**Background**

University groups and engineering schools teach self-driving on cars too big for a corridor, or on toys that carry no useful sensors. They need a 1/10 scale electric research car: four wheels, steered like a road car, with its computer and sensors open to students. It runs indoors on dry, hard floors, and students will drive it into walls.

**Goals**

- Carry 1 kg of the user's equipment.
- Reach 2.5 m/s, and accelerate at 1 m/s² with that load.
- Turn within a 0.5 m radius, measured at the middle of the rear axle.
- Give a picture ahead with distances, a clear 240° laser scan, and warning of objects within 0.7 m ahead, behind and at both sides. It must also follow a wall on its left.
- Measure each wheel's travel to 5 mm.
- Last a one-hour class on one charge. Batteries change without tools.
- A hand switch on the car cuts motor and steering power while the computer runs on.

**Constraints**

- At most 500 x 240 x 240 mm with the wheels at any steering angle, and 4 kg with batteries.
- At least 4 mm under the car when it stands loaded.
- A square knock against a wall at 1 m/s must not reach a sensor. The loaded car may be set down on one wheel.
- The software fixes two units: a processor module, 90 x 96 mm, 6 W; and a laser scanner, 54 mm wide and 62.5 mm high, 240°, 4 m, 12 V.
- Wheels follow the hobby touring-car standard: 12 mm hexagon, M4 nut, 52 mm rim.
- 100 cars a year, from a small machine and sheet-metal shop. It cannot cut carbon-fibre laminate, and pays for moulds only where a shape repeats on the car.

## Design

**What the car has to push, stop and survive**

I expect 3.0 kg, but my running total of parts is nearer 3.4 kg, so I size for 3.4 kg plus the 1 kg load: 4.4 kg, or 43 N. Accelerating at 1 m/s² takes 4.4 N, and rolling about 1.3 N more. A knock at 1 m/s carries ½ × 4.4 × 1² = 2.2 J. Set down on one wheel, that corner sees all 43 N.

**Two floors: heavy things low, eyes high**

The scanner and cameras need height; the batteries and motor should lie low. One thick plate with everything on it would twist at the axles. I use a 3 mm lower plate and a 2 mm upper brace, 52 mm apart, joined by four milled bulkheads at the axles. With carbon ruled out, the plates are phenolic laminate. The lower plate has about 108 cm³, so phenolic weighs some 146 g where aluminium would weigh 292 g.

Above this stands a folded frame of 1.5 mm aluminium 5052. The tray, its side walls and the cheeks that carry the camera head are one sheet, so no joint lies between the tray's floor and the cheeks. The user's brackets screw to the walls.

**Rear drive in two steps**

A 540-size motor gives 0.03 N m at 8,500 rpm. With 64 mm tyres, 10 to 1 gives 850 rpm and 2.85 m/s. A single gear pair of module 0.6 with a 20-tooth pinion would need a 120 mm wheel, nearly twice the tyre. So 20 teeth drive 80, and a toothed belt runs from 16 teeth to 40. At 90 % efficiency the tyres get 0.03 × 10 × 0.9 / 0.032 = 8.4 N, against 5.7 N needed. That is little enough for two driven wheels to grip, so I leave out front drive.

At the tightest turn, 434 mm, the outer rear wheel travels 514/355 = 1.45 times as far as the inner. A solid axle would scrub and spoil the travel readings, so there is a differential. Bevel gears would need their own cutting machine; spur gears of module 0.5 are hobbed like the others. The belt teeth are cut straight into the differential's case.

The layshaft's brackets slide 1.2 mm to tension the belt, with a 4 mm dowel keeping them in line. The motor slides in slots to set the gear mesh.

**Steering to 0.5 m**

One servo turns a bellcrank, and two tie rods turn the knuckles. With 31° at the servo, the inner wheel turns 35.7° and the outer 26.7°. Turning the tyres at a standstill takes roughly 22 N × 1.0 × 12 mm = 0.26 N m. The servo gives 0.35 N m continuously and 1.0 N m at stall. A sprung horn protects its gears from knocks.

**Four wheels on an uneven floor**

A rigid car lifts a wheel at each floor joint and shakes the cameras. A lower arm, an upper link and a bought oil damper at each wheel give about 2 mm of droop and 6 mm of bump. Lower arms are milled acetal; knuckles and uprights are aluminium 6061. The springs have 1.5 mm wire and four coils on a 13.5 mm mean diameter: 79,000 × 1.5⁴ / (8 × 13.5³ × 4) = 5.1 N/mm. The 1 kg load then lowers the car about 1.5 mm, from 8 to 6.5 mm. For this the collars sit 0.6 mm lower on the dampers than a ride height of 7 mm would need. The model is drawn at 7 mm, as the car stands with some 0.7 kg on it.

Each hub carries a 24-pole ring magnet read by two Hall latches: 48 counts a turn, or 201/48 = 4.2 mm.

**Where the sensors look**

The scanner stands ahead of the mast. At 120° from straight ahead its beam crosses the line of the side walls 8 mm ahead of their front edge, and the camera head is above it.

One camera cannot judge distance while the car stands still, so there are two, 63 mm apart. Both screw to one milled bar, because folded sheet alone would let them drift out of line.

Eight infrared sensors cover the nose, front corners, rear sides and tail, with two on the left wall. Two readings 53 mm apart give the angle of a wall beside the car as well as its distance.

**Taking the knocks**

Foam bumpers stand 9.5 mm beyond the nose and tail sensors. Stopping 2.2 J in that distance means 232 N on average. A plate on each bumper has two prongs that butt on the bulkheads, so part of the push runs along the car instead of bending the chassis nose.

**Two batteries, one stop switch**

On a shared battery, motor current would pull down the computer's supply, and a battery change would shut it off. A 7.2 V, 3 Ah pack feeds motor and servo; twelve AA cells at 14.4 V feed the controls. They lie on opposite sides: 330 g at 35 mm against 344 g at 43 mm. The stop switch drops a relay in the drive supply only, and with it a second relay that moves the motor from its bridge to a braking resistor. Both relays and the resistor sit on the driver board.

The two supplies have different plugs. The wheel sensors' leads run in clips along the brace and through an edged slot in the tray.

**Making a hundred**

- **Plates** are routed; the lower one has countersunk holes from below.
- **Sheet parts** are laser cut, and their sharp bends share one inside radius, 1.5 mm; only the deck arches are wider, at 14 mm.
- **Posts, shafts and gears** are turned, and the gears hobbed.
- **Wheels and tyres** get moulds, since each shape is used 400 times a year. The wheel's hexagon socket has 0.7 mm corner radii, so that a knock finds no notch.
- **Bought:** motor, servo, dampers, bearings, belt, ball ends, sensors and processor module.

**Building and opening it**

Two pin blocks and the drive go on the plate first, then suspension, steering, batteries, decks, tray, boards, mast and wheels. For service, pull four plugs under the tray and five encoder plugs, take out six screws, and the whole upper frame lifts off.

**Check against the brief**

- **Load, 1 kg:** met in drive force, 5.7 N needed of 8.4 N; in ground clearance shown only with the load in the middle.
- **Speed and acceleration:** 2.85 m/s and about 1.6 m/s² by calculation; to be tested.
- **Turning radius:** met, 434 mm against 500 mm.
- **Scan:** met, 240° clear.
- **Distance picture, near warning, wall following:** to be tested. Nearer than 0.1 m, objects seem farther off to the infrared sensors, so the software must allow for it.
- **Wheel travel:** met in resolution, 4.2 mm a count against 5 mm; for longer runs the tyres' rolling circumference must be calibrated.
- **One hour:** to be tested. The controls draw 20 W, so the AA cells must give 1.4 Ah; the drive may average 3 A.
- **Batteries without tools:** met, with thumb screws. The AA latches must come right off: turned aside, they still overlap the holder by 2.6 mm.
- **Stop switch:** it cuts the drive supply only; to be tested with the finished driver board. Coasting from full speed, the car would roll 18 J / 1.3 N = 14 m, into someone's ankles, so the second relay puts 1 Ω across the motor. At 8,500 rpm the motor gives about 5.9 V behind 0.28 Ω of its own: 5.9 / 1.28 = 4.6 A, close to its rated current, which holds the tyres back with some 9.6 N. This force fades with the speed, so the car rolls 4.4 × 2.85² / 9.6 = 3.7 m, and less with rolling drag; the stopping distance is to be tested. The brief sets no limit for it, so the buyer must still say what is short enough.
- **Size:** met, against 500 x 240 x 240 mm. It is 433 mm long and, unloaded, 212 mm high; the width is 195 mm, or 209 mm at full lock.
- **Mass:** met by estimate, 3.4 kg of the 4 kg allowed; to be weighed.
- **Ground clearance:** met by calculation with the load in the middle, 6.5 mm against 4 mm. With all of it over one axle 4.2 mm is not enough to show it: tyre squash, spring tolerance or an off-centre load can use up the 0.2 mm. Stiffer springs must be worked out before release; to be measured with the load over the front axle. There the nose sinks 3 × 325/257 = 3.8 mm. From a ride height of 7 mm that would leave only 3.2 mm, so the spring collars of every car are set for 8 mm, which costs 1 mm of droop. With all four wheels at full bump 2 mm is left.
- **Wall knock:** to be tested with the chosen foam. The foam ends 37 mm above the floor, so an overhanging edge a little higher hits the sensor first.
- **Set down on one wheel:** the lower arm sees about 24 MPa, and acetal yields at some 65 MPa; the whole corner is to be tested.
- **Standard wheels:** met. Our own moulds are not costed against bought wheels.
- **Fixed units:** met as drawn, with the processor module at 90 x 96 mm and the scanner 54 mm wide and 62.5 mm high.

Other weak spots: loaded, the chassis nose touches on ramps steeper than about 1 in 10. Full speed at full lock would need 1.9 g of grip, so the software must slow for turns. The sink has 0.020 m² for 6 W and no fan: 6 / (0.020 × 7) is a rise of some 43 K, to be tested. In a 25 °C room that is 68 °C, enough to burn a resting finger, so a yellow hot-surface label is stuck on the sink's bare rear edge, beside the fins; a guard would hold back the air that cools it. The sum counts the fins in full, though still air hardly moves in their 2.4 mm gaps: a sink with wider gaps has to be designed, and the clock cell moved off the fins, since many CR2032 cells stand only 60 °C.

design.py (build123d, millimetres) builds the pieces and their assembly, and ends with product, the parts list, where each made piece names the folder of its shop programs. Part 1 of 4:

FILE: design.py
"""X forward, Y left, Z up; origin on the floor midway between the axles."""

import math
from collections import defaultdict

from build123d import *


# ---------------------------------------------------------------- threads and sheet
PITCH = {2: 0.4, 3: 0.5, 4: 0.7}
M3_CLEAR, M2_CLEAR, CLINCH_HOLE = 3.4, 2.4, 4.2
M3_SINK, M2_SINK = 6.72, 4.48  # countersinks for ISO 10642
LEAD_IN = 0.3  # at the mouth of every bearing seat
SHEET, BEND_R, ARCH_R = 1.52, 1.52, 14
EDGE_BREAK = 0.3  # what the brush takes off the tray's rim and large holes
SETBACK = SHEET + BEND_R  # from the outside of a square bend to its flat

# ---------------------------------------------------------------- wheels
AXLE_X, AXLE_Z, WHEEL_FACE = 128.5, 32, 92
TYRE_D, TYRE_W, TYRE_WALL, TYRE_SHOULDER = 64, 25, 2, 3
RIM_D, RIM_WALL, FLANGE_D, FLANGE_T = 52, 1.4, 54.5, 1.2  # 52 mm touring-car rim
SPOKES, SPOKE_W, SPOKE_DEPTH = 15, 2, 6
HEX_AF, HEX_FROM, HEX_TO, NUT_SEAT = 12, 80.3, 85, 87.3  # 12 mm hobby wheel hexagon
SOCKET_R, HEX_CORNER_R, HEX_CHAMFER = 0.7, 0.8, 0.6  # the wheel's socket is rounded inside
AXLE_D, AXLE_PIN_Y, AXLE_END = 5, 82.6, 92.5
MAGNET_D, MAGNET_BORE, MAGNET_T = 24, 10, 2

# ---------------------------------------------------------------- chassis
CHASSIS_Z, CHASSIS_T = 7, 3
FLOOR = CHASSIS_Z + CHASSIS_T
CHASSIS_NECK = 33
CHASSIS_EDGE = [(196, CHASSIS_NECK), (106, CHASSIS_NECK), (86, 58), (78, 61), (-75, 61), (-107, 41), (-111, CHASSIS_NECK), (-189, CHASSIS_NECK)]
BRACE_Z, BRACE_T, BRACE_POST_X, BRACE_POST_H = 62, 2, AXLE_X, 15
FRAME_POSTS = [(x, y) for x in (89, -97) for y in (34, -34)]
POST_D, SERVO_POST_D, POST_THREAD = 8, 6, 7

# ---------------------------------------------------------------- suspension, the same at both axles
PIVOT_IN, ARM_L, LOWER_Z, UPPER_Z = 20, 42, 15, 50.5
PIVOT_OUT = PIVOT_IN + ARM_L
DROOP, DROOP_SCREW, DROOP_SCREW_L = 4, (13, 9), 8  # degrees of the arm, and the set screw in it that lands on the chassis
ARM_HALF, ARM_T, FORK_HALF, LUG_HALF, ARM_DAMPER = 16, 7, 7.5, 4, 26
PIN_D, INNER_PIN_L, OUTER_PIN_L, PIN_GRIP = 3, 40, 14, 0.02  # a pressed dowel's hole is reamed under size
BLOCK_T, BLOCK_HALF, BLOCK_TOP, BLOCK_SCREW_Y = 6, 24.5, 19, 13
BLOCK_X = ARM_HALF + 0.2
BULKHEAD_Y, BULKHEAD_T, BULKHEAD_HALF, BULKHEAD_SHOULDER, BULKHEAD_FOOT = 9, 6, 14, 42, 9.5
BULKHEAD_MID = BULKHEAD_Y + BULKHEAD_T / 2
TOWER_X, TOWER_T, TOWER_SCREW_Z = 8, 3, 48
DAMPER_TOP, DAMPER_FOOT = (28, 69), (PIVOT_IN + ARM_DAMPER, LOWER_Z)  # y, z
DAMPER_L = math.dist(DAMPER_TOP, DAMPER_FOOT)
BALL_D, BALL_H, EYE_D, EYE_T, BALL_END_L = 5.8, 6, 8.6, 3, 13
DAMPER_X = ARM_HALF + BALL_H / 2
DAMPER_OPEN, DAMPER_STROKE, DAMPER_BODY, DAMPER_GUIDE = 60, 12, 35, 8  # between the eyes when open; from the top eye to the body's foot
SEAT_TOP, BUMP_SPACER = BALL_END_L + 1, 5  # the body lands on a spacer on the rod
DAMPER_SHUT, DAMPER_BASE = DAMPER_BODY + SEAT_TOP + BUMP_SPACER, math.dist(DAMPER_TOP, (PIVOT_IN, LOWER_Z))
BUMP = math.degrees(math.acos((DAMPER_TOP[0] - PIVOT_IN) / DAMPER_BASE) - math.acos((DAMPER_BASE**2 + ARM_DAMPER**2 - DAMPER_SHUT**2) / (2 * DAMPER_BASE * ARM_DAMPER)))  # 6.7, with 2 mm left under the chassis
SPRING_D, SPRING_WIRE, SPRING_COILS, SPRING_FITTED, SPRING_FREE, SPRING_SEAT = 15, 1.5, 4, 25.4, 28.4, 11  # fitted as drawn; unloaded, the car stands 1 mm higher
KINGPIN_Y, KNUCKLE_HALF_H, JAW_GAP, JAW_T, BUSH_D, BUSH_FLANGE = 71, 12.1, 0.4, 3, 4.8, 0.8
BUSH_L = JAW_GAP + JAW_T + 0.1  # the flanges carry the knuckle, clear of the jaws
HOUSING_IN, HOUSING_OUT, HOUSING_D = -3.5, 6, 14  # from the kingpin
WING_L, WING_HALF, ENCODER_HOLES = 20, 9.5, [(16.8, 6.5), (16.8, -6.5)]
ENCODER_X, ENCODER_T, ENCODER_LEAD, ENCODER_LEAD_D = 7.5, 1.0, 14.8, 8  # the lead's JST GH plug passes through its hole
SEAT_Z = UPPER_Z - BALL_H / 2  # where the upper link's balls stand
SMALL_BEARING, FLANGE_H = (5, 10, 4), 0.8  # MF105
DIFF_BEARING, TIGHT, SLIDE, SLIP = (15, 21, 4), 0.006, 0.01, 0.03  # 6702; each bearing has one ring tight and one sliding; a hub slips on its shaft
SMALL_SEAT, STUB_D = SMALL_BEARING[1] - TIGHT, AXLE_D - SLIDE  # wheel hubs and bellcrank: N7 and g6
LAY_SEAT, DIFF_SEAT, LAYSHAFT_D = SMALL_BEARING[1] + SLIDE, DIFF_BEARING[1] + SLIDE, AXLE_D + 0.008  # layshaft and differential: H7, with m5 and k5
BEARING_GAP = HOUSING_OUT - HOUSING_IN + 2 * (FLANGE_H - SMALL_BEARING[2])  # between the inner rings of a pair

# ---------------------------------------------------------------- steering
STEER = 31  # degrees of the servo each way: 35.7 at the inner wheel and 26.7 at the outer, a turning radius of 434
STEER_ARM, STEER_ARM_HALF = (-18, -2), 2.5  # from the kingpin
TIE_Z = AXLE_Z + STEER_ARM_HALF + BALL_H / 2
CRANK_X, CRANK_ARM, CRANK_T, CRANK_HUB_H, HORN_R = 92, (18, 4.5), 4, HOUSING_OUT - HOUSING_IN, 20
CRANK_Z = TIE_Z + BALL_H / 2
TIE_IN, TIE_OUT = (CRANK_X + CRANK_ARM[0], CRANK_ARM[1]), (AXLE_X + STEER_ARM[0], KINGPIN_Y + STEER_ARM[1])
TIE_L = math.dist(TIE_IN, TIE_OUT)
LINK_Z = CRANK_Z + CRANK_T + BALL_H / 2
SERVO_X, SERVO_POST_H = CRANK_X - ARM_L, 27
SERVO_Z = FLOOR + SERVO_POST_H
SERVO_HOLES = [(x, y) for x in (-34.85, 14.65) for y in (5, -5)]  # standard servo ears, 49.5 x 10

# ---------------------------------------------------------------- drive: 80 / 20 by gears, 40 / 16 by belt
BELT_PITCH, BELT_TEETH, BELT_W, BELT_C = 3, 60, 9, 46.59  # HTD 3M
BIG_TEETH, SMALL_TEETH, BELT_LAND, GROOVE_D, GROOVE_DEPTH = 40, 16, 0.38, 2.1, 1.3
BIG_R, SMALL_R = [n * BELT_PITCH / (2 * math.pi) for n in (BIG_TEETH, SMALL_TEETH)]
LAY_Z, MOTOR_Z, MODULE, SPUR_TEETH, PINION_TEETH, BACKLASH = 36, 28.5, 0.6, 80, 20, 0.06
LAY_X = -AXLE_X + math.sqrt(BELT_C**2 - (LAY_Z - AXLE_Z) ** 2)
MOTOR_X = LAY_X + math.sqrt((MODULE * (SPUR_TEETH + PINION_TEETH) / 2) ** 2 - (LAY_Z - MOTOR_Z) ** 2)
MOUNT_Y, SUPPORT_Y, MOUNT_T, MOUNT_FEET, SUPPORT_FEET = 13, -14.5, 6, (-5, 13), (-4.5, 4.5)
BELT_TAKE_UP, TAKE_UP_W = 1.2, 3.2  # the layshaft's feet slide in slots to tension the belt
GUIDE_X, GUIDE_Z, GUIDE_D, GUIDE_L, GUIDE_FOOT = -17.5, 14.5, 4, 40, 9  # a dowel through both feet keeps their bearings in line; x from the layshaft
MOTOR_SCREW_R, MOTOR_BOSS, MOTOR_SHAFT = 12.5, 13, 3.175  # face of a 540 motor
SPUR_Y, SPUR_W, SPUR_PIN_Y, PULLEY_Y = 6.4, 5.1, 10.4, -13.35
SPUR_WINDOW_R, SPUR_WINDOW_D, PIN_SLOT = 15, 8, 12.6
PINION_Y, PINION_HUB, PINION_HUB_D, PINION_W, PINION_BORE = 1.2, 5, 9.5, 5.6, 3.2
DIFF_MODULE, SUN_TEETH, PLANET_TEETH, DIFF_SHIFT, PLANET_R, PLANET_GAP = 0.5, 24, 12, 0.3, 9, 6.3
PAIR_ANGLE = math.degrees(math.asin(PLANET_GAP / 2 / PLANET_R))
PLANET_ANGLES = [base + way * PAIR_ANGLE for base in (0, 180) for way in (1, -1)]
DIFF_ROOM, DIFF_WALL, JOURNAL_D, COVER_D, COVER_SCREW_R = 5.6, 8.5, 10, 28, 11
SUN_FROM, PLANET_FROM = 2.2, -1.5  # a planet's teeth end 0.7 short of the other sun's
DIFF_SHIM = 0.2  # chosen at assembly to take up the end play
CASE_D, SUN_ROOM, PLANET_ROOM = 31, 15, 8.2
PLANET_PIN, PLANET_STUB, PLANET_SEAT = 3.2, 3.15, 2.2  # the planets run in blind holes, which keep the grease in
CUP_BORE, CUP_MOUTH, SLOT_W, DOG_BALL, DOG_D, CROSS_PIN = 6.1, 4.5, 2.1, 6, 3.5, 2

# ---------------------------------------------------------------- batteries and bumpers
PACK_X, PACK_Y, PACK = 7, -35, (135, 47, 24)  # six sub-C cells in a stick pack
PACK_PLAY, PACK_LIP, PACK_BLOCK_T, PACK_FEET = 0.6, 18, 6.5, 8
PACK_POCKET, PACK_POCKETS = (4.5, 6, 1), [(1.8, 5), (1.8, 13)]  # in the blocks' sides
STRAP_Y, STRAP_W, STRAP_T, CUSHION_T, CUSHION_GAP, CUSHION_X, LID_T = 11.5, 12, 3, 3, 2, 60, 2
PACK_END, PACK_BLOCK_H = PACK[0] / 2 + PACK_PLAY, PACK[2] + CUSHION_GAP
PLUGS = {"Pack": (24, 13, 8), "Motor": (22, 16, 9), "Cell": (18, 9, 6), "Servo": (16, 10, 4.5)}  # no two of them fit each other
PLUG_AT, PLUG_L, PAD_T = {"Pack": (20, -55), "Motor": (-32, 52), "Cell": (-10, 52), "Servo": (10, 52)}, 16, 1  # under the tray
FUSE, FUSE_LEAD, DRIVE_FUSE_AT = (26, 10, 10), (16, -4, 5), (-31, -64)  # in-line holder for a mini blade fuse
HOLDER, HOLDER_AT, HOLDER_PLAY = (91, 57, 31.2), (24, 43), 0.3  # twelve AA cells in two layers; it slides out to the left
CELL_L, CELL_BAY, CELL_PITCH, CELL_Z = 50.3, 14.6, 14.8, 7.5  # IEC 60086 R6
CELL_BLOCK_T, CELL_BLOCK_H, CELL_STOP, CELL_FEET, LATCH_L = 6.2, HOLDER[2] + HOLDER_PLAY, (5, 3.5), 11, 17
CELL_SCREW_X, CELL_BLOCK_END = HOLDER[0] / 2 + HOLDER_PLAY + CELL_BLOCK_T / 2, HOLDER[1] / 2 + CUSHION_GAP
BUMPER_X = {1: 183, -1: -176}  # front, rear: the foam stands 9.5 ahead of the range sensor at each end
BUMPER_Z, BUMPER_T, BUMPER_NOSE, BUMPER_CORNER, BUMPER_POST_Y = 19, 18, 37, 21, 18
HALF_WIDTH = 97.5

# ---------------------------------------------------------------- sheet frame, drawn from the car's origin
DECK_Z = BRACE_Z + BRACE_T + BRACE_POST_H
DECK_TOP = DECK_Z + SHEET
TRAY_TOP = DECK_TOP + SHEET
SLOPE, APRON_Y, APRON_Z = 48, 66, 52
FENCE_GAP, COVER_GAP = 0.8, 0.5  # between folded parts
FRONT_DECK = dict(root=84, apron=107, apron_angle=58, crest=161.5, tip=195)
REAR_DECK = dict(root=88, apron=103, apron_angle=62, crest=159, tip=190)
BAY_X, BAY_HALF = 134.5, 47.5
WALL_Y, TRAY_TAIL, MAST_X = 80, -143, 39
WALL_OUTLINE = [(TRAY_TAIL, 124.5), (-92, 124.5), (-92, 110), (-6, 110), (-6, 125), (29, 199), (72, 199), (72, 143.5), (MAST_X, 143.5)]
WALL_HOLE_D, WALL_HOLE_Z, WALL_HOLE_PITCH, WALL_HOLE_X = 9.5, 92, 20.5, -39
WALL_SCREWS, CHEEK_SCREW = [(-42, 91), (12, 91)], (-1, 117)  # fixing points for the user's brackets
TRAY_ROUND_HOLE, TRAY_SLOT, FRONT_SLOT = (67, 40), (-48, 0, 75, 22), (23, -8, 14, 36)
TAIL_WINDOW = (122, 36, 32, 46)  # lightens tray and rear deck where they lie on each other
BRACE_CLIPS, TRAY_CLIP, CLIP_LEAD = (-96, -4, 60), (-100, 4), 2.8
FRONT_FENCE = [(85, 89, 100), (135, 89, 103), (173.5, 64, 98), (197, 25, 75.5), (197, 0, 75.5)]  # x, y, top of each corner
FENCE_SPACER = 2
REAR_FENCE_Y = WALL_Y + FENCE_SPACER + SHEET  # the side sensors stay within the bumpers' width
REAR_FENCE = [(91, REAR_FENCE_Y, 97), (142, REAR_FENCE_Y, 97), (173, 62, 91), (190, 25, 73), (190, 0, 73)]
FENCE_TABS, TAB_L, TAB_HOLE = {0: (32.5, 43), 1: (8, 19)}, 10, 5.5  # facet: from, to
RANGER_PITCH = 37  # Sharp GP2D12 ears
NOSE_RANGER_Z, TAIL_RANGER_Z, CORNER_RANGER_Z, SIDE_RANGER = 54, 57, 90, (-114.5, 87.5)
WALL_RANGERS, WALL_LEAD_HOLES, WALL_RANGER_Z = (-51, 2), (-2, 1), 104.5  # left wall only, and which of its holes their leads take
SPARE_HOLES = [(5.6, 77), (39, 56)]  # along the second nose facet, and height
BRACKET_X, BRACKET_Z, BRACKET_SCREWS, BRACKET_SCREW_Y = (-87, -48), 54, (-80, -55), 71
SWITCH_AT, FENCE_SCREW = (-61, 67), (-80, 65)  # x, z
MAST_HOLE_D, MAST_HOLES, CAMERA_LEAD_Z = 19, [(39, 102), (62, 99), (61, 131)], 181  # y, z
MAST_TOP, MAST_TONGUE, MAST_SCREWS = 147, (45, 159), [(30, 117), (30, 141.5)]
HOUSING_HALF, HOUSING_SCREW, ROD_AT, ROD_D = 54, (35, 153), (54, 149), 6
COVER_TOP, COVER_CREST, COVER_X, COVER_KNEE, COVER_FOOT, COVER_HALF = 209.5, 48.5, 72, 183.5, 159, 54.5
COVER_SLOPE = math.degrees(math.atan2(COVER_TOP - COVER_KNEE, COVER_X - COVER_CREST))
HOUSING_X = MAST_X - 2 * SHEET
TOP_SCREW_X, TOP_SCREW_Y, BAR_SCREW_Y, BAR_SIDE_X = 43, (-46, 0, 46), (-32, 0, 32), 65
LENS_Y, LENS_HOLE, BAR_Z, BAR_T, BAR_BACK, CAMERA_X, CAMERA_SCREW = 31.5, 16, 160, 10, 46, 51, 7
BAR_MID = BAR_Z + BAR_T / 2
CROSS_BAR_X, CROSS_BAR_FOOT, SHELL_PIN_Y, SHELL_PIN_H = 122, (6, 55.5), 40, 7
SCANNER_X, SCANNER_HALF, SCANNER_H, SCANNER_SCREWS = 93, 27, 62.5, [(x, y) for x in (60, 78) for y in (18, -18)]
RADIO_X, RADIO_Z, TIE_X = 32, 183, 47

# ---------------------------------------------------------------- boards: middle x, middle y, length, width
BOARD_T, LOW_STANDOFF, MAIN_PILLAR, CPU_STANDOFF, CPU_PILLAR, PILLAR_THREAD = 1.6, 8, 20, 12, 10, 6
MAIN_BOARD, CPU_BOARD = (-67, 0, 150, 154), (-44, -20, 90, 96)
DRIVER_BOARD, IMAGE_BOARD = (-48, -41, 72, 54), (-34, 41, 100, 50)
MAIN_INSET, CPU_INSET, BOARD_INSET = 6, 5, 4
MAIN_Z, LOW_Z = DECK_TOP + LOW_STANDOFF + MAIN_PILLAR, DECK_TOP + LOW_STANDOFF
CPU_Z = MAIN_Z + BOARD_T + CPU_STANDOFF
SINK, SINK_BASE, SINK_Z = (-43, -15, 68, 91), 2, CPU_Z + BOARD_T + 2.5
FINS, FIN_PITCH, FIN_T, FIN_H, FIN_FROM, SINK_SCREWS = 13, 3.9, 1.5, 6, -22, [(x, y) for x in (-30, 30) for y in (37.5, -37.5)]
MAIN_PROPS = [(-3, -6), (-94, 18)]  # posts under the middle of the main board
KEY_HOLE = (-BRACE_POST_X, 0)  # lets a hex key through the main board to the tray's tail screw

# ---------------------------------------------------------------- sockets, from the car's origin
# the main board's sockets lie under its front and tail edges and face outward, at these y
FRONT_SOCKETS = {name: 27 - 12 * k for k, name in enumerate(("front left wheel", "front left", "rear left wheel", "motor", "nose", "rear right wheel", "front right", "front right wheel"))}
TAIL_SOCKETS = {"rear right": -60, "driver": -44, "tail": -4, "wall 2": 8, "wall 1": 20, "image": 34, "rear left": 62.5}
SCANNER_SOCKET, CAMERA_SOCKETS, VIDEO_SOCKET = 39, (30, 52), 41  # the last two on the image board's front edge
SOCKET_IN, SOCKET_MOUTH, SOCKET_H = 3.6, 1, 2.2  # JST GH, side entry: its middle and its mouth from the board's edge, its leads from the board's face
DRIVER_SOCKETS = {"stop": -71, "pack": -57, "motor": -42, "servo": -27.5}  # along its inner edge
SUPPLY_PLUG, USB_PLUG, FLASH_DISK, CLOCK_CELL = (-138, 15, 28, 22), (-84, 62), (-47, 64, 42, 14), (-25, 4)
CLOCK_Z, CLOCK_SOCKET = SINK_Z + SINK_BASE + FIN_H + PAD_T, (-4.5, 14)
PROCESSOR_SOCKET = (-63, -40)
PROCESSOR_CHIPS, PROCESSOR_CHIP_Y, FAN_SOCKET_X = (-42, -34, -26), -59, -15
RELAY, BRAKE_RESISTOR = (29, 12.7, 15.7), (22, 10, 9)
STOP_PARTS = [("Relay", (-58, -36)), ("Relay", (-58, -52)), ("Brake resistor", (-28, -44))]  # on the driver board
HOT_LABEL, HOT_LABEL_X = (9, 50, 0.2), -28.5  # on the sink's bare edge behind the fins; x from the sink's middle

X, Y, Z = Vector(1, 0, 0), Vector(0, 1, 0), Vector(0, 0, 1)
UP = (Align.CENTER, Align.CENTER, Align.MIN)
SIDES = (1, -1)


# ================================================================ features that many pieces share
def rod(at, along, d, length, mode=Mode.ADD):
    """A cylinder from a point along a direction."""
    with Locations(Plane(origin=at, z_dir=along)):
        Cylinder(d / 2, length, align=UP, mode=mode)


def drill(at, along, d, depth):
    rod(at, along, d, depth, Mode.SUBTRACT)


def tap(at, along, depth, d=3):
    """A blind thread, with the tap drill two pitches deeper."""
    drill(at, along, d, depth)
    drill(at, along, d - PITCH[d], depth + 2 * PITCH[d])


def countersink(at, along, d, head, depth):
    drill(at, along, d, depth)
    with Locations(Plane(origin=at, z_dir=along)):
        Cone(head / 2, d / 2, (head - d) / 2, align=UP, mode=Mode.SUBTRACT)


def bearing_seat(at, along, d, depth, both_ends=False):
    countersink(at, along, d, d + 2 * LEAD_IN, depth)
    if both_ends:
        countersink(Vector(at) + along * depth, -along, d, d + 2 * LEAD_IN, depth)


def block(x, y, z, mode=Mode.ADD):
    """A box between the given limits."""
    with Locations((sum(x) / 2, sum(y) / 2, sum(z) / 2)):
        Box(abs(x[1] - x[0]), abs(y[1] - y[0]), abs(z[1] - z[0]), mode=mode)


def outline(points, mode=Mode.ADD):
    """A polygon in the open sketch; a third number rounds that corner."""
    flat = [p[:2] for p in points]
    if sum(a[0] * b[1] - a[1] * b[0] for a, b in zip(flat, flat[1:] + flat[:1])) < 0:
        flat.reverse()
    face = Face(Wire.make_polygon(flat))
    for x, y, *radius in points:
        if radius and radius[0]:
            face = face.fillet_2d(radius[0], [face.vertices().sort_by_distance((x, y, 0))[0]])
    add(face, mode=mode)


def both_sides(half):
    """An outline that is symmetric about x, from its left half."""
    return half + [(x, -y, *r) for x, y, *r in reversed(half) if y]


def circles(points, d, mode=Mode.SUBTRACT):
    with Locations(*points):
        Circle(d / 2, mode=mode)


def turned(profile, mode=Mode.ADD):
    """Revolves an outline of (radius, z) about Z."""
    with BuildSketch(Plane.XZ) as section:
        outline(profile)
    revolve(section.sketch, Axis.Z, mode=mode)


def across(y):
    """The plane at y, with sketch coordinates x and z; it faces -Y."""
    return Plane.XZ.offset(-y)


def fold(plane, a, b, angle, radius=BEND_R):
    """Adds the bend along edge a-b of a flat that lies to its right, and gives the plane of the next flat (x along the edge from a)."""
    a, b = plane.from_local_coords(a), plane.from_local_coords(b)
    edge = Plane(origin=a, x_dir=b - a, z_dir=plane.z_dir)
    lift = SHEET + radius if angle > 0 else -radius
    hinge = Axis(a + plane.z_dir * lift, edge.x_dir * math.copysign(1, angle))
    revolve(Face(Wire.make_polygon([a, b, b + plane.z_dir * SHEET, a + plane.z_dir * SHEET])), hinge, abs(angle))
    return Plane(edge.location * Pos(0, 0, lift) * Rot(angle, 0, 0) * Pos(0, 0, -lift))


def setback(angle, radius=BEND_R):
    return (radius + SHEET) * math.tan(math.radians(angle) / 2)


def polar(radius, angle):
    return radius * math.cos(math.radians(angle)), radius * math.sin(math.radians(angle))


def gear(module, teeth, shift=0.0):
    """Involute teeth of 20 degrees in the open sketch, one of them on +x."""
    pitch, pressure = module * teeth / 2, math.radians(20)
    base, tip, root = pitch * math.cos(pressure), pitch + module * (1 + shift), pitch - module * (1.25 - shift)
    thick = module * (math.pi / 2 + 2 * shift * math.tan(pressure)) - BACKLASH

    def half(r):
        a = math.acos(min(base / r, 1))
        return math.degrees(thick / (2 * pitch) + math.tan(pressure) - pressure - math.tan(a) + a)

    start, edges = max(base, root), []
    for k in range(teeth):
        mid = 360 * k / teeth
        up, down = [[polar(r, mid + way * half(r)) for r in (start, (start + tip) / 2, tip)] for way in (-1, 1)]
        feet = [polar(root, mid + a) for a in (-half(start), half(start), 180 / teeth, 360 / teeth - half(start))]
        edges += [Edge.make_three_point_arc(*up), Edge.make_three_point_arc(up[2], polar(tip, mid), down[2]), Edge.make_three_point_arc(*down[::-1]), Edge.make_three_point_arc(*feet[1:])]
        if base > root:
            edges += [Edge.make_line(feet[0], up[0]), Edge.make_line(down[0], feet[1])]
    add(Face(Wire(edges)))


def corners(board, inset=BOARD_INSET):
    """A board's four screw holes, from the car's origin."""
    x, y, length, width = board
    return [(x + i * (length / 2 - inset), y + j * (width / 2 - inset)) for i in SIDES for j in SIDES]


def chassis_screws():
    """Where countersunk screws come up through the chassis plate, by what they hold."""
    return dict(
        bulkheads=[(e * AXLE_X + i * BULKHEAD_FOOT, s * BULKHEAD_MID) for e in SIDES for s in SIDES for i in SIDES],
        blocks=[(e * AXLE_X + i * (BLOCK_X + BLOCK_T / 2), s * BLOCK_SCREW_Y) for e in SIDES for i in SIDES for s in SIDES],
        mount=[(LAY_X + x, MOUNT_Y + MOUNT_T / 2) for x in MOUNT_FEET],
        support=[(LAY_X + x, SUPPORT_Y - MOUNT_T / 2) for x in SUPPORT_FEET],
        posts=[*FRAME_POSTS, (CRANK_X, 0), *[(SERVO_X + x, y) for x, y in SERVO_HOLES]],
        pack=[(PACK_X + e * (PACK_END + PACK_BLOCK_T / 2), PACK_Y + s * PACK_FEET) for e in SIDES for s in SIDES],
        holder=[(HOLDER_AT[0] + e * CELL_SCREW_X, HOLDER_AT[1] + s * CELL_FEET) for e in SIDES for s in SIDES],
        bumpers=[(BUMPER_X[e], s * BUMPER_POST_Y) for e in SIDES for s in SIDES])


def take_up_slots():
    return chassis_screws()["mount"] + chassis_screws()["support"]


# ================================================================ chassis
def make_chassis_plate():  # the shop cuts phenolic laminate
    with BuildPart() as plate:
        with BuildSketch():
            outline(both_sides([(x, y, 5) for x, y in CHASSIS_EDGE]))
        extrude(amount=CHASSIS_T)
        for x, y in sum(chassis_screws().values(), []):
            if (x, y) not in take_up_slots():
                countersink((x, y, 0), Z, M3_CLEAR, M3_SINK, CHASSIS_T)
        for width, depth, taper in ((M3_SINK, (M3_SINK - TAKE_UP_W) / 2, 45), (TAKE_UP_W, CHASSIS_T, 0)):
            with BuildSketch():
                with Locations(*take_up_slots()):
                    SlotCenterToCenter(BELT_TAKE_UP, width)
            extrude(amount=depth, taper=taper, mode=Mode.SUBTRACT)
    return plate.part


def make_upper_brace():
    end = AXLE_X + TOWER_X - 0.5
    with BuildPart() as brace:
        with BuildSketch():
            outline(both_sides([(end, 16, 2), (114, 16, 6), (100, 9, 6), (-100, 9, 6), (-114, 16, 6), (-end, 16, 2)]))
            circles([(e * AXLE_X, s * BULKHEAD_MID) for e in SIDES for s in SIDES] + [(e * BRACE_POST_X, 0) for e in SIDES], M3_CLEAR)
        extrude(amount=BRACE_T)
    return brace.part


def make_damper_tower():  # x of the sketch runs across the car
    y, z = DAMPER_TOP
    half = [(8.8, 55, 2), (8.8, BULKHEAD_SHOULDER, 1), (16, BULKHEAD_SHOULDER, 1), (16, 53, 4), (y + 5, z - 4, 3), (y + 5, z + 5, 4), (y - 4, z + 5, 4), (14, 68, 6)]
    with BuildPart() as tower:
        with BuildSketch():
            outline(half + [(-x, h, *r) for x, h, *r in reversed(half)])
            circles([(s * a, b) for s in SIDES for a, b in ((y, z), (BULKHEAD_MID, TOWER_SCREW_Z))], M3_CLEAR)
        extrude(amount=TOWER_T)
    return tower.part


def make_bulkhead():  # origin on the axle line, in the inner face
    foot, shoulder, top, seat = [z - AXLE_Z for z in (FLOOR, BULKHEAD_SHOULDER, BRACE_Z, SEAT_Z)]
    with BuildPart() as bulkhead:
        with BuildSketch(across(0)):
            half = [(BULKHEAD_HALF, foot), (BULKHEAD_HALF, shoulder - 2, 0.5), (TOWER_X, shoulder - 2, 2), (TOWER_X, top, 1)]
            outline(half + [(-x, z, *r) for x, z, *r in reversed(half)])
        extrude(amount=-BULKHEAD_T)
        block((-LUG_HALF, LUG_HALF), (BULKHEAD_T, PIVOT_IN - BULKHEAD_Y + 3.5), (shoulder, seat))  # ear for the upper link
        bearing_seat((0, 0, 0), Y, DIFF_SEAT, DIFF_BEARING[2])
        drill((0, 0, 0), Y, 18.5, BULKHEAD_T)
        drill((0, PIVOT_IN - BULKHEAD_Y, seat), -Z, 3, seat - shoulder)
        drill((-TOWER_X, BULKHEAD_T / 2, TOWER_SCREW_Z - AXLE_Z), X, 3, 2 * TOWER_X)
        tap((0, BULKHEAD_T / 2, top), -Z, 7)
        for s in SIDES:
            tap((s * BULKHEAD_FOOT, BULKHEAD_T / 2, foot), Z, 6)
    return bulkhead.part


def make_pin_block():  # holds the inner pins of both lower arms
    high = BLOCK_TOP - FLOOR
    with BuildPart() as pin_block:
        with BuildSketch(Plane.YZ):
            half = [(BLOCK_HALF, 0), (BLOCK_HALF, high, 2), (9, high, 1), (7, 3.5, 2)]  # the belt passes in the middle
            outline(half + [(-y, z, *r) for y, z, *r in reversed(half)])
        extrude(amount=BLOCK_T)
        for s in SIDES:
            drill((0, s * PIVOT_IN, LOWER_Z - FLOOR), X, PIN_D + 0.1, INNER_PIN_L / 2 - BLOCK_X + 0.2)
            drill((BLOCK_T / 2, s * BLOCK_SCREW_Y, 0), Z, 3, high)
    return pin_block.part


def make_lower_arm():  # origin on the inner pin
    end, fork = ARM_L + ARM_T / 2, LUG_HALF + 0.1
    with BuildPart() as arm:
        with BuildSketch():
            half = [(8, 5, 2), (8, -ARM_T / 2, 1), (ARM_HALF, -ARM_T / 2, 1), (ARM_HALF, 30, 2), (FORK_HALF, 36, 3), (FORK_HALF, end, 1), (fork, end, 0.5), (fork, 33, 1.7)]
            outline(half + [(-x, y, *r) for x, y, *r in reversed(half)])
            with Locations((0, 15)):
                RectangleRounded(20, 11, 3, mode=Mode.SUBTRACT)
        extrude(amount=ARM_T / 2, both=True)
        for y in (0, ARM_L):
            drill((-ARM_HALF, y, 0), X, PIN_D + 0.1, 2 * ARM_HALF)
        for s in SIDES:
            tap((s * ARM_HALF, ARM_DAMPER, 0), -X * s, 7)
        drill((*DROOP_SCREW, ARM_T / 2), -Z, 3, ARM_T)
    return arm.part


def bearing_housing(low, high):
    """What knuckle and rear upright share: a post with the wheel bearings' boss and the encoder's wing."""
    with BuildSketch(across(HOUSING_IN)) as side:
        outline([(-LUG_HALF, low, 0.5), (LUG_HALF, low, 0.5), (LUG_HALF, -WING_HALF, 1.7), (WING_L, -WING_HALF, 2), (WING_L, WING_HALF, 2), (LUG_HALF, WING_HALF, 1.7), (LUG_HALF, high, 0.5), (-LUG_HALF, high, 0.5)])
        Circle(HOUSING_D / 2)
    extrude(side.sketch, amount=2 * HOUSING_IN)
    rod((0, HOUSING_IN, 0), Y, HOUSING_D, HOUSING_OUT - HOUSING_IN)
    for x, z in ENCODER_HOLES:
        drill((x, HOUSING_IN, z), Y, 2, -2 * HOUSING_IN)
    drill((ENCODER_LEAD, HOUSING_IN, 0), Y, ENCODER_LEAD_D, -2 * HOUSING_IN)


def make_knuckle():  # origin where kingpin and axle cross; turned over for the right side
    x, y = STEER_ARM
    with BuildPart() as knuckle:
        bearing_housing(-KNUCKLE_HALF_H, KNUCKLE_HALF_H)
        block((x - 3.5, 0), (HOUSING_IN, -HOUSING_IN), (-STEER_ARM_HALF, STEER_ARM_HALF))
        block((x - 3.5, x + 3.5), (y - 3.5, 0), (-STEER_ARM_HALF, STEER_ARM_HALF))
        bearing_seat((0, HOUSING_IN, 0), Y, SMALL_SEAT, HOUSING_OUT - HOUSING_IN, both_ends=True)
        drill((x, y, STEER_ARM_HALF), -Z, 3, 2 * STEER_ARM_HALF)
        for s in SIDES:
            tap((0, 0, s * KNUCKLE_HALF_H), -Z * s, 4.8)
    return knuckle.part


def make_rear_upright():
    y, low, top = PIVOT_OUT - KINGPIN_Y, LOWER_Z - AXLE_Z, SEAT_Z - AXLE_Z
    with BuildPart() as upright:
        bearing_housing(low - ARM_T / 2, top)
        with BuildSketch(across(HOUSING_IN)):
            with Locations((0, low)):
                RectangleRounded(2 * LUG_HALF, ARM_T, 0.5)
            with Locations((0, top - 2.75)):
                RectangleRounded(2 * LUG_HALF, 5.5, 0.5)
        extrude(amount=HOUSING_IN - y + 3.5)
        bearing_seat((0, HOUSING_IN, 0), Y, SMALL_SEAT, HOUSING_OUT - HOUSING_IN, both_ends=True)
        drill((-LUG_HALF, y, low), X, PIN_D - PIN_GRIP, 2 * LUG_HALF)
        drill((0, y, top), -Z, 3, 5.5)
    return upright.part


def make_hub_carrier():  # the C that holds a knuckle
    y, low, jaw = PIVOT_OUT - KINGPIN_Y, LOWER_Z - AXLE_Z, KNUCKLE_HALF_H + JAW_GAP
    with BuildPart() as carrier:
        with BuildSketch(Plane.YZ):
            outline([(-15.5, low - 1, 2), (y - 2, low - 3.5, 2), (y + 3.5, low - 3.5, 2), (y + 3.5, -jaw - JAW_T, 1.7), (4.2, -jaw - JAW_T, 0.5), (4.2, -jaw, 0.5), (-11.5, -jaw, 1.7),
                     (-11.5, 10, 1.7), (y + 3.2, 10, 0.5), (y + 3.2, jaw, 1.7), (4.2, jaw, 0.5), (4.2, jaw + JAW_T, 0.5), (-15.5, jaw + JAW_T, 3)])
        extrude(amount=LUG_HALF, both=True)
        drill((-LUG_HALF, y, low), X, PIN_D - PIN_GRIP, 2 * LUG_HALF)
        drill((0, 0, -20), Z, BUSH_D, 40)
        drill((0, y, jaw + JAW_T), -Z, 3, 5.5)
    return carrier.part


def make_kingpin_bush():
    r, top = BUSH_D / 2 - 0.025, BUSH_L + BUSH_FLANGE
    with BuildPart() as bush:
        turned([(1.55, 0), (r - 0.2, 0), (r, 0.2), (r, BUSH_L), (3.25, BUSH_L), (3.25, top), (1.55, top)])
    return bush.part


def make_bearing_spacer():  # between the inner rings of a pair; its rim centres it in the seat until the shaft is in
    r, rim = AXLE_D / 2 + 0.05, SMALL_BEARING[1] / 2 - 0.2
    with BuildPart() as spacer:
        turned([(r, 0), (3.2, 0), (3.2, FLANGE_H), (rim, FLANGE_H), (rim, BEARING_GAP - FLANGE_H), (3.2, BEARING_GAP - FLANGE_H), (3.2, BEARING_GAP), (r, BEARING_GAP)])
    return spacer.part


def axle_stub():
    """The outer end of every axle, z being the distance from the car's middle; its thread is M4."""
    r, shoulder, step = STUB_D / 2, KINGPIN_Y + HOUSING_IN - FLANGE_H, HEX_TO - 0.3
    return [(3.2, shoulder), (r, shoulder), (r, step - 0.5), (r - 0.25, step), (1.5, step), (1.5, step + 1.5), (2, step + 1.5), (2, AXLE_END - 0.5), (1.5, AXLE_END), (0, AXLE_END)]


def make_front_axle():
    head = axle_stub()[0][1] - 1.5
    with BuildPart() as axle:
        turned([(0, head), (3.2, head), *axle_stub()])
        drill((-5, 0, AXLE_PIN_Y), X, CROSS_PIN, 10)
    return axle.part


def drive_cup(centre, way):
    """The slotted socket for a half shaft's ball and pin; its mouth faces way."""
    mouth = centre + way * CUP_MOUTH
    drill((0, 0, mouth), -Z * way, CUP_BORE, CUP_MOUTH + DOG_BALL / 2 + 0.2)
    block((-6, 6), (-SLOT_W / 2, SLOT_W / 2), (mouth, centre - way * 1.6), Mode.SUBTRACT)


def make_rear_axle():
    back, mouth = axle_stub()[0][1] - 0.3, PIVOT_OUT - CUP_MOUTH
    with BuildPart() as axle:
        turned([(0, mouth), (4.5, mouth), (4.5, back), (3.2, back), *axle_stub()])
        drive_cup(PIVOT_OUT, -1)
        drill((-5, 0, AXLE_PIN_Y), X, CROSS_PIN, 10)
    return axle.part


def make_half_shaft():
    with BuildPart() as shaft:
        rod((0, 0, 0), Z, DOG_D, ARM_L)
        with Locations((0, 0, 0), (0, 0, ARM_L)):
            Sphere(DOG_BALL / 2)
        block((-5, 5), (-5, 5), (-2.6, ARM_L + 2.6), Mode.INTERSECT)
        for z in (0, ARM_L):
            drill((-5, 0, z), X, CROSS_PIN, 10)
    return shaft.part


def make_wheel_hexagon():
    start = KINGPIN_Y + HOUSING_OUT + FLANGE_H + 0.1
    with BuildPart() as hub:
        with BuildSketch(Plane.XY.offset(HEX_FROM)) as hexagon:
            RegularPolygon(HEX_AF / 2, 6, major_radius=False, rotation=30)
            fillet(hexagon.vertices(), HEX_CORNER_R)
        extrude(amount=HEX_TO - HEX_FROM)
        chamfer(hub.edges().group_by(Axis.Z)[-1], HEX_CHAMFER)
        turned([(0, start), (3.2, start), (3.2, HEX_FROM - MAGNET_T), (MAGNET_BORE / 2 - 0.02, HEX_FROM - MAGNET_T), (MAGNET_BORE / 2 - 0.02, HEX_FROM), (0, HEX_FROM)])
        drill((0, 0, start), Z, AXLE_D + SLIP, 10)
        drill((-8, 0, AXLE_PIN_Y), X, CROSS_PIN, 16)
    return hub.part


def spoke_window(z, grow):
    """The opening between two spokes, in the wheel at that depth."""
    with BuildSketch(Plane.XY.offset(z)) as window:
        outline([(0, 0), polar(RIM_D, -180 / SPOKES), polar(RIM_D, 180 / SPOKES)])
        Circle(RIM_D / 2 - RIM_WALL - 0.3 + grow, mode=Mode.INTERSECT)
        Circle(8.6 - grow, mode=Mode.SUBTRACT)
        for s in SIDES:
            Rectangle(2 * RIM_D, SPOKE_W - 2 * grow, rotation=s * 180 / SPOKES, mode=Mode.SUBTRACT)
        fillet(window.vertices(), 0.6 + grow)
    return window.sketch


def make_wheel():  # origin in the outer face
    r, seat, web = RIM_D / 2, NUT_SEAT - WHEEL_FACE, HEX_TO - WHEEL_FACE
    inner, mouth = r - RIM_WALL, HEX_FROM + 0.5 - WHEEL_FACE
    with BuildPart() as wheel:
        turned([(2.05, web), (2.05, seat), (5.8, seat, 0.5), (5.9, -2), (7.9, -2), (inner + 0.2, -0.4), (inner + 0.25, 0), (FLANGE_D / 2 - 0.03, 0), (FLANGE_D / 2, -FLANGE_T), (r, -FLANGE_T, 0.4),
                (r - 0.22, -TYRE_W), (inner + 0.2, -TYRE_W), (inner, -SPOKE_DEPTH, 0.25), (8.25, -SPOKE_DEPTH, 0.3), (8.1, mouth), (3, mouth), (3, web)])
        with BuildSketch(Plane.XY.offset(mouth)):
            RegularPolygon(HEX_AF / 2 + 0.12, 6, major_radius=False, rotation=30)
        socket = extrude(amount=web - mouth, taper=0.6, mode=Mode.PRIVATE)
        add(socket.fillet(SOCKET_R, socket.edges().filter_by_position(Axis.Z, mouth + 1, web + 1)), mode=Mode.SUBTRACT)
        window = loft([spoke_window(-SPOKE_DEPTH - 0.5, 0), spoke_window(0, 0.3)], ruled=True, mode=Mode.PRIVATE)
        with PolarLocations(0, SPOKES, 180 / SPOKES):
            add(window, mode=Mode.SUBTRACT)
    return wheel.part


def make_tyre():
    r, bead = TYRE_D / 2, RIM_D / 2 + 0.02
    with BuildPart() as tyre:
        turned([(bead, -FLANGE_T, 0.4), (FLANGE_D / 2, -FLANGE_T), (FLANGE_D / 2, 0), (r, 0, TYRE_SHOULDER), (r, -TYRE_W, TYRE_SHOULDER), (bead - 0.2, -TYRE_W), (bead - 0.2, 2.5 - TYRE_W),
                (r - TYRE_WALL, 2.5 - TYRE_W, 1), (r - TYRE_WALL, -2.8, 1), (bead, -2.8)])
    return tyre.part


def make_spring():
    with BuildPart() as spring:
        rod((0, 0, 0), Z, SPRING_D, SPRING_FITTED)
        drill((0, 0, 0), Z, SPRING_D - 2 * SPRING_WIRE, SPRING_FITTED)
    return spring.part


def tapped_post(d, length, depth=POST_THREAD):
    with BuildPart() as post:
        rod((0, 0, 0), Z, d, length)
        chamfer(post.edges().filter_by(GeomType.CIRCLE), 0.3)
        if depth:
            tap((0, 0, 0), Z, depth)
            tap((0, 0, length), -Z, depth)
        else:
            drill((0, 0, 0), Z, 3, length)
    return post.part


def make_frame_post():
    return tapped_post(POST_D, DECK_Z - FLOOR)


def make_servo_post():
    return tapped_post(SERVO_POST_D, SERVO_POST_H)


def make_bumper_post():
    return tapped_post(POST_D, BUMPER_T, 0)


def make_mast_rod():
    return tapped_post(ROD_D, 2 * (WALL_Y - SHEET))


# ================================================================ drive and steering
def diff_hub():
    """The end of the differential that runs in a bearing, as (radius, z)."""
    r, end = (DIFF_BEARING[0] + TIGHT) / 2, BULKHEAD_Y + DIFF_BEARING[2] + 0.3
    return [(r + 0.8, DIFF_WALL), (r + 0.8, BULKHEAD_Y - DIFF_SHIM), (r, BULKHEAD_Y - DIFF_SHIM), (r, end - 0.3), (r - 0.3, end), (JOURNAL_D / 2, end)]


def make_differential_case():  # the belt runs on its teeth; it is packed with molybdenum grease
    tips, face, lip = BIG_R - BELT_LAND, BELT_W / 2 + 0.3, -DIFF_ROOM - 1
    with BuildPart() as case:
        turned([(JOURNAL_D / 2, -DIFF_ROOM), (COVER_D / 2, -DIFF_ROOM), (COVER_D / 2, lip), (CASE_D / 2, lip), (CASE_D / 2, -face), (tips, -face), (tips, face), (CASE_D / 2, face), (CASE_D / 2, DIFF_WALL), *diff_hub()])
        with BuildSketch(Plane.XY.offset(-DIFF_ROOM)):
            Circle(SUN_ROOM / 2)
            circles([polar(PLANET_R, a) for a in PLANET_ANGLES], PLANET_ROOM, Mode.ADD)
        extrude(amount=2 * DIFF_ROOM, mode=Mode.SUBTRACT)
        with BuildSketch(Plane.XY.offset(-face)):
            with PolarLocations(tips - GROOVE_DEPTH + GROOVE_D / 2 + 1, BIG_TEETH):
                SlotCenterToCenter(2, GROOVE_D)
        extrude(amount=2 * face, mode=Mode.SUBTRACT)
        for a in PLANET_ANGLES:
            drill((*polar(PLANET_R, a), DIFF_ROOM), Z, PLANET_PIN, PLANET_SEAT)
        for s in SIDES:
            tap((0, s * COVER_SCREW_R, -DIFF_ROOM), Z, 6, 2)
    return case.part


def make_differential_cover():
    with BuildPart() as cover:
        turned([(JOURNAL_D / 2, DIFF_ROOM), (COVER_D / 2 - 0.32, DIFF_ROOM), (COVER_D / 2 - 0.02, DIFF_ROOM + 0.3), (COVER_D / 2 - 0.02, DIFF_WALL), *diff_hub()])
        for a in PLANET_ANGLES:
            drill((*polar(PLANET_R, a), DIFF_ROOM), Z, PLANET_PIN, PLANET_SEAT)
        for s in SIDES:
            countersink((0, s * COVER_SCREW_R, DIFF_WALL), -Z, M2_CLEAR, M2_SINK, 3)
    return cover.part


def make_sun_gear():  # with its drive cup
    r, back, mouth = JOURNAL_D / 2 - 0.02, DIFF_ROOM - 0.1, PIVOT_IN + CUP_MOUTH
    with BuildPart() as sun:
        with BuildSketch(Plane.XY.offset(SUN_FROM)):
            gear(DIFF_MODULE, SUN_TEETH, -DIFF_SHIFT)
        extrude(amount=back - SUN_FROM)
        turned([(0, 0.05), (2.5, 0.05), (2.5, SUN_FROM), (r, SUN_FROM), (r, mouth - 0.3), (r - 0.3, mouth), (0, mouth)])
        drive_cup(PIVOT_IN, 1)
    return sun.part


def make_planet_gear():
    back, end = DIFF_ROOM - 0.1, DIFF_ROOM + PLANET_SEAT - 0.2
    with BuildPart() as planet:
        with BuildSketch(Plane.XY.offset(PLANET_FROM)):
            gear(DIFF_MODULE, PLANET_TEETH, DIFF_SHIFT)
        extrude(amount=back - PLANET_FROM)
        rod((0, 0, -back), Z, 4.4, 2 * back)
        rod((0, 0, -end), Z, PLANET_STUB, 2 * end)
    return planet.part


def make_layshaft():  # z is the car's y
    r, start, collar, end = LAYSHAFT_D / 2, SUPPORT_Y - 3.7, SPUR_Y + SPUR_W, MOUNT_Y + 3.7
    with BuildPart() as shaft:
        turned([(0, start), (r - 0.3, start), (r, start + 0.3), (r, collar), (3.2, collar), (3.2, MOUNT_Y - FLANGE_H), (r, MOUNT_Y - FLANGE_H), (r, end - 0.3), (r - 0.3, end), (0, end)])
        block((AXLE_D / 2 - 0.4, 4), (-3, 3), (PULLEY_Y + 1, PULLEY_Y + 6), Mode.SUBTRACT)  # flat for the pulley's set screw
        drill((-5, 0, SPUR_PIN_Y), X, CROSS_PIN, 10)
    return shaft.part


def make_spur_gear():
    with BuildPart() as spur:
        with BuildSketch():
            gear(MODULE, SPUR_TEETH)
            Circle((AXLE_D + SLIP) / 2, mode=Mode.SUBTRACT)
            circles([polar(SPUR_WINDOW_R, 60 * k + 30) for k in range(6)], SPUR_WINDOW_D)
        extrude(amount=SPUR_W)
        with BuildSketch(Plane.XY.offset(SPUR_PIN_Y - SPUR_Y - 1.05)):
            SlotOverall(PIN_SLOT, SLOT_W)  # takes the layshaft's cross pin
        extrude(amount=SPUR_W, mode=Mode.SUBTRACT)
    return spur.part


def make_pinion():
    with BuildPart() as pinion:
        with BuildSketch(Plane.XY.offset(PINION_HUB)):
            gear(MODULE, PINION_TEETH)
        extrude(amount=PINION_W)
        rod((0, 0, 0), Z, PINION_HUB_D, PINION_HUB)
        drill((0, 0, 0), Z, PINION_BORE, PINION_HUB + PINION_W)
        drill((0, 0, PINION_HUB / 2), X, 3, 5)
    return pinion.part


def guide_foot(side):
    """The corners of the foot that reaches back from a layshaft bracket's side to the guide dowel."""
    foot, heel = FLOOR - LAY_Z, GUIDE_X - 5
    return [(side, foot + GUIDE_FOOT, 3.5), (heel, foot + GUIDE_FOOT, 3.5), (heel, foot)]


def make_motor_mount():  # origin on the layshaft, in the inner face
    x, z, foot = MOTOR_X - LAY_X, MOTOR_Z - LAY_Z, FLOOR - LAY_Z
    with BuildPart() as mount:
        with BuildSketch(across(0)):
            outline([(x + 14, foot), (x + 14, 10, 6), (-9, 10, 6), *guide_foot(-9)])
            circles([(GUIDE_X, GUIDE_Z - LAY_Z)], GUIDE_D - PIN_GRIP)
            with Locations((x, z)):
                SlotCenterToCenter(2, MOTOR_BOSS + 0.2, mode=Mode.SUBTRACT)  # the motor slides to set the mesh
            with Locations(*[(x, z + s * MOTOR_SCREW_R) for s in SIDES]):
                SlotCenterToCenter(2, M3_CLEAR, mode=Mode.SUBTRACT)
        extrude(amount=-MOUNT_T)
        bearing_seat((0, 0, 0), Y, LAY_SEAT, MOUNT_T)
        with BuildSketch(across(0)):
            with Locations(*[(x, z + s * MOTOR_SCREW_R) for s in SIDES]):
                SlotCenterToCenter(2, 6.2)
        extrude(amount=-1, mode=Mode.SUBTRACT)
        for at in MOUNT_FEET:
            tap((at, MOUNT_T / 2, foot), Z, 6)
    return mount.part


def make_layshaft_support():
    foot = FLOOR - LAY_Z
    with BuildPart() as support:
        with BuildSketch(across(0)):
            outline([(8, foot), (8, 8, 6), (-8, 8, 6), *guide_foot(-8)])
            circles([(GUIDE_X, GUIDE_Z - LAY_Z)], GUIDE_D + 2 * SLIDE)
        extrude(amount=MOUNT_T)
        bearing_seat((0, 0, 0), -Y, LAY_SEAT, MOUNT_T)
        for at in SUPPORT_FEET:
            tap((at, -MOUNT_T / 2, foot), Z, 6)
    return support.part

def make_bellcrank():  # origin on the pivot, in the arms' underside
    x, y = CRANK_ARM
    with BuildPart() as crank:
        with BuildSketch():
            outline([(-7.5, -7.5, 7), (x + 4, -y - 4, 3.5), (x + 4, y + 4, 3.5), (6, 8, 3), (4, HORN_R + 4, 3.5), (-4, HORN_R + 4, 3.5), (-7.5, 4, 10)])
            circles([(x, y), (x, -y), (0, HORN_R)], 3)
        extrude(amount=CRANK_T)
        rod((0, 0, CRANK_T - CRANK_HUB_H), Z, HOUSING_D, CRANK_HUB_H)
        bearing_seat((0, 0, CRANK_T), -Z, SMALL_SEAT, CRANK_HUB_H, both_ends=True)
    return crank.part


def bellcrank_seat():
    """Where the post's bearing seat begins and ends; it stops short, so that the screw clamps the inner rings on their spacer."""
    top = CRANK_Z + CRANK_T + FLANGE_H - FLOOR
    return top - CRANK_HUB_H - 2 * FLANGE_H, top - 0.2


def make_bellcrank_post():
    (seat, top), r = bellcrank_seat(), STUB_D / 2
    with BuildPart() as post:
        turned([(0, 0), (POST_D / 2, 0), (POST_D / 2, seat - 1), (3.2, seat - 1), (3.2, seat), (r, seat), (r, top - 0.2), (r - 0.2, top), (0, top)])
        tap((0, 0, 0), Z, POST_THREAD)
        tap((0, 0, top), -Z, POST_THREAD)
    return post.part


# ================================================================ battery and bumper fittings
def make_battery_block():  # origin on the chassis, at the pack's end
    half = PACK[1] / 2 + PACK_PLAY
    with BuildPart() as holder:
        with BuildSketch():
            outline(both_sides([(0, half, 3), (-3.5, half), (-3.5, half + 1.8), (PACK_BLOCK_T, half + 1.8, 2)]))
        extrude(amount=PACK_LIP)  # the pack lifts out over this lip, to the side
        block((0, PACK_BLOCK_T), (-STRAP_Y - 4.5, STRAP_Y + 4.5), (0, PACK_BLOCK_H))
        for s in SIDES:
            tap((PACK_BLOCK_T / 2, s * PACK_FEET, 0), Z, 8)
            tap((PACK_BLOCK_T / 2, s * STRAP_Y, PACK_BLOCK_H), -Z, 8)
            with BuildSketch(across(s * (half + 1.8))):
                with Locations(*PACK_POCKETS):
                    RectangleRounded(*PACK_POCKET[:2], 1.2)
            extrude(amount=s * PACK_POCKET[2], mode=Mode.SUBTRACT)
    return holder.part


def make_battery_strap():  # lies along the inner row of cells; its ears hold the outer row down at both ends
    reach, ear, edge = PACK_END + PACK_BLOCK_T / 2, CUSHION_X - STRAP_W / 2, STRAP_Y + STRAP_W / 2
    half = [(reach + 4.5, edge, 3), (reach + 4.5, -edge, 3), (ear, -edge, 1), (ear, edge - STRAP_W, 4)]
    with BuildPart() as strap:
        with BuildSketch():
            outline(half + [(-x, y, r) for x, y, r in reversed(half)])
            circles([(s * reach, STRAP_Y) for s in SIDES], M3_CLEAR)
        extrude(amount=STRAP_T)
    return strap.part


def make_cell_block():  # one side of the cell holder's bay; origin in the middle of the face that guides it; turned over for the other side
    half, back = CELL_BLOCK_H / 2, -HOLDER[1] / 2 - CELL_STOP[1]
    with BuildPart() as side:
        block((0, CELL_BLOCK_T), (back, CELL_BLOCK_END), (-half, half))
        block((-CELL_STOP[0], 0), (back, -HOLDER[1] / 2), (-half, half))  # the holder stops on this
        with BuildSketch(Plane.YZ):
            with Locations((-2, 0)):
                RectangleRounded(40, 13, 4)
        extrude(amount=CELL_BLOCK_T, mode=Mode.SUBTRACT)
        for up in SIDES:
            for s in SIDES:
                tap((CELL_BLOCK_T / 2, s * CELL_FEET, up * half), -Z * up, 7)
        tap((CELL_BLOCK_T / 2, CELL_BLOCK_END, 0), -Y, 8)
    return side.part


def make_cell_cover():  # the roof of that bay
    with BuildPart() as cover:
        with BuildSketch():
            RectangleRounded(2 * CELL_SCREW_X + 8, 2 * CELL_FEET + 12, 3)
            circles([(e * CELL_SCREW_X, s * CELL_FEET) for e in SIDES for s in SIDES], M3_CLEAR)
            with Locations((-22, 0), (22, 0)):
                RectangleRounded(38, 20, 4, mode=Mode.SUBTRACT)
        extrude(amount=LID_T)
    return cover.part


def make_cell_latch():
    with BuildPart() as latch:
        with BuildSketch():
            outline(both_sides([(LATCH_L, STRAP_W / 2, 1), (-STRAP_W / 2, STRAP_W / 2, 5)]))
            Circle(M3_CLEAR / 2, mode=Mode.SUBTRACT)
        extrude(amount=STRAP_T)
    return latch.part


def make_bumper():  # origin between the posts
    with BuildPart() as bumper:
        with BuildSketch() as plan:
            with BuildLine():
                ThreePointArc((BUMPER_CORNER + 3, HALF_WIDTH), (BUMPER_NOSE, 0), (BUMPER_CORNER + 3, -HALF_WIDTH))
                back = [(BUMPER_CORNER + 3, HALF_WIDTH), (0, HALF_WIDTH), (0, 50), (-12, 30)]
                Polyline(*both_sides(back))
            make_face()
            fillet(plan.vertices().group_by(Axis.X)[-1], 9)
            fillet(plan.vertices().filter_by_position(Axis.X, -13, 1), 2)
            circles([(0, s * BUMPER_POST_Y) for s in SIDES], POST_D)
        extrude(amount=BUMPER_T)
    return bumper.part


def make_bumper_mount():
    with BuildPart() as mount:
        with BuildSketch():
            outline(both_sides([(22, 40, 6), (2, 40, 4), (-10, 26, 4)]))
            circles([(0, s * BUMPER_POST_Y) for s in SIDES], M3_CLEAR)
            with Locations((6, 0)):
                RectangleRounded(18, 22, 4, mode=Mode.SUBTRACT)
        extrude(amount=BUMPER_Z - FLOOR)
    return mount.part


def make_bumper_plate():
    posts = [abs(x) - AXLE_X - BULKHEAD_HALF for x in BUMPER_X.values()]
    with BuildPart() as plate:
        with BuildSketch():
            outline(both_sides([(max(posts) + 6.5, 35, 5), (min(posts) - 9, 35, 5), (16, BULKHEAD_Y + 10, 3), (0, BULKHEAD_Y + 10, 1), (0, BULKHEAD_Y, 0.5), (10, BULKHEAD_Y, 3)]))
            circles([(x, s * BUMPER_POST_Y) for x in posts for s in SIDES], M3_CLEAR)
        extrude(amount=SHEET)
    return plate.part


# ================================================================ sheet frame
def deck_height(x, deck):
    """The top of a deck at x, with its arches taken as corners."""
    return DECK_TOP - max(x - deck["crest"], 0) * math.tan(math.radians(SLOPE)) - max(deck["apron"] - x, 0) * math.tan(math.radians(deck["apron_angle"]))


def deck_half(root, apron, apron_angle, crest, tip):
    """The left half of a deck that faces +x: its flat, the slope to the bumper and the apron behind the wheel. Gives the slope's plane."""
    flat, near, far = Plane.XY.offset(DECK_Z), apron + setback(apron_angle, ARCH_R), crest - setback(SLOPE, ARCH_R)
    with BuildSketch(flat) as top:
        outline([(root, 0), (root, APRON_Y - 3, 3), (near + 3, APRON_Y - 3, 1.4), (near + 3, APRON_Y, 1.4), (near, APRON_Y), (near, HALF_WIDTH), (far, HALF_WIDTH), (far, 0)])
    extrude(top.sketch, amount=SHEET)
    length, wide = (DECK_TOP - APRON_Z) / math.sin(math.radians(apron_angle)) - setback(apron_angle, ARCH_R), HALF_WIDTH - APRON_Y
    with BuildSketch(fold(flat, (near, APRON_Y), (near, HALF_WIDTH), -apron_angle, ARCH_R)) as skirt:
        outline([(0, 0), (wide, 0), (wide, length, 4), (0, length, 4)])
    extrude(skirt.sketch, amount=SHEET)
    slope, length = fold(flat, (far, HALF_WIDTH), (far, 0), -SLOPE, ARCH_R), (tip - crest) / math.cos(math.radians(SLOPE)) - setback(SLOPE, ARCH_R)
    with BuildSketch(slope) as nose:
        outline([(0, 0), (HALF_WIDTH, 0), (HALF_WIDTH, length), (0, length, 14)])
        with Locations((HALF_WIDTH - 40, 14)):
            SlotOverall(18, 9, mode=Mode.SUBTRACT)  # way for the sensor leads
    extrude(nose.sketch, amount=SHEET)
    return slope


def facets(corner_list):
    """For each facet of a fence's left half: its outer plane (x along it, y up, z inward), its length and the turn that follows it."""
    runs = [Vector(*b[:2]) - Vector(*a[:2]) for a, b in zip(corner_list, corner_list[1:])]
    turns = [a.get_angle(b) for a, b in zip(runs, runs[1:])] + [0]
    return [(Plane(origin=(*c[:2], 0), x_dir=run, z_dir=run.cross(Z)), run.length, turn) for c, run, turn in zip(corner_list, runs, turns)]


def tab_holes():
    """Where the front fence's left tabs are screwed to the deck."""
    return [facets(FRONT_FENCE)[k][0].from_local_coords((sum(span) / 2, DECK_TOP, SETBACK + TAB_HOLE)) for k, span in FENCE_TABS.items()]
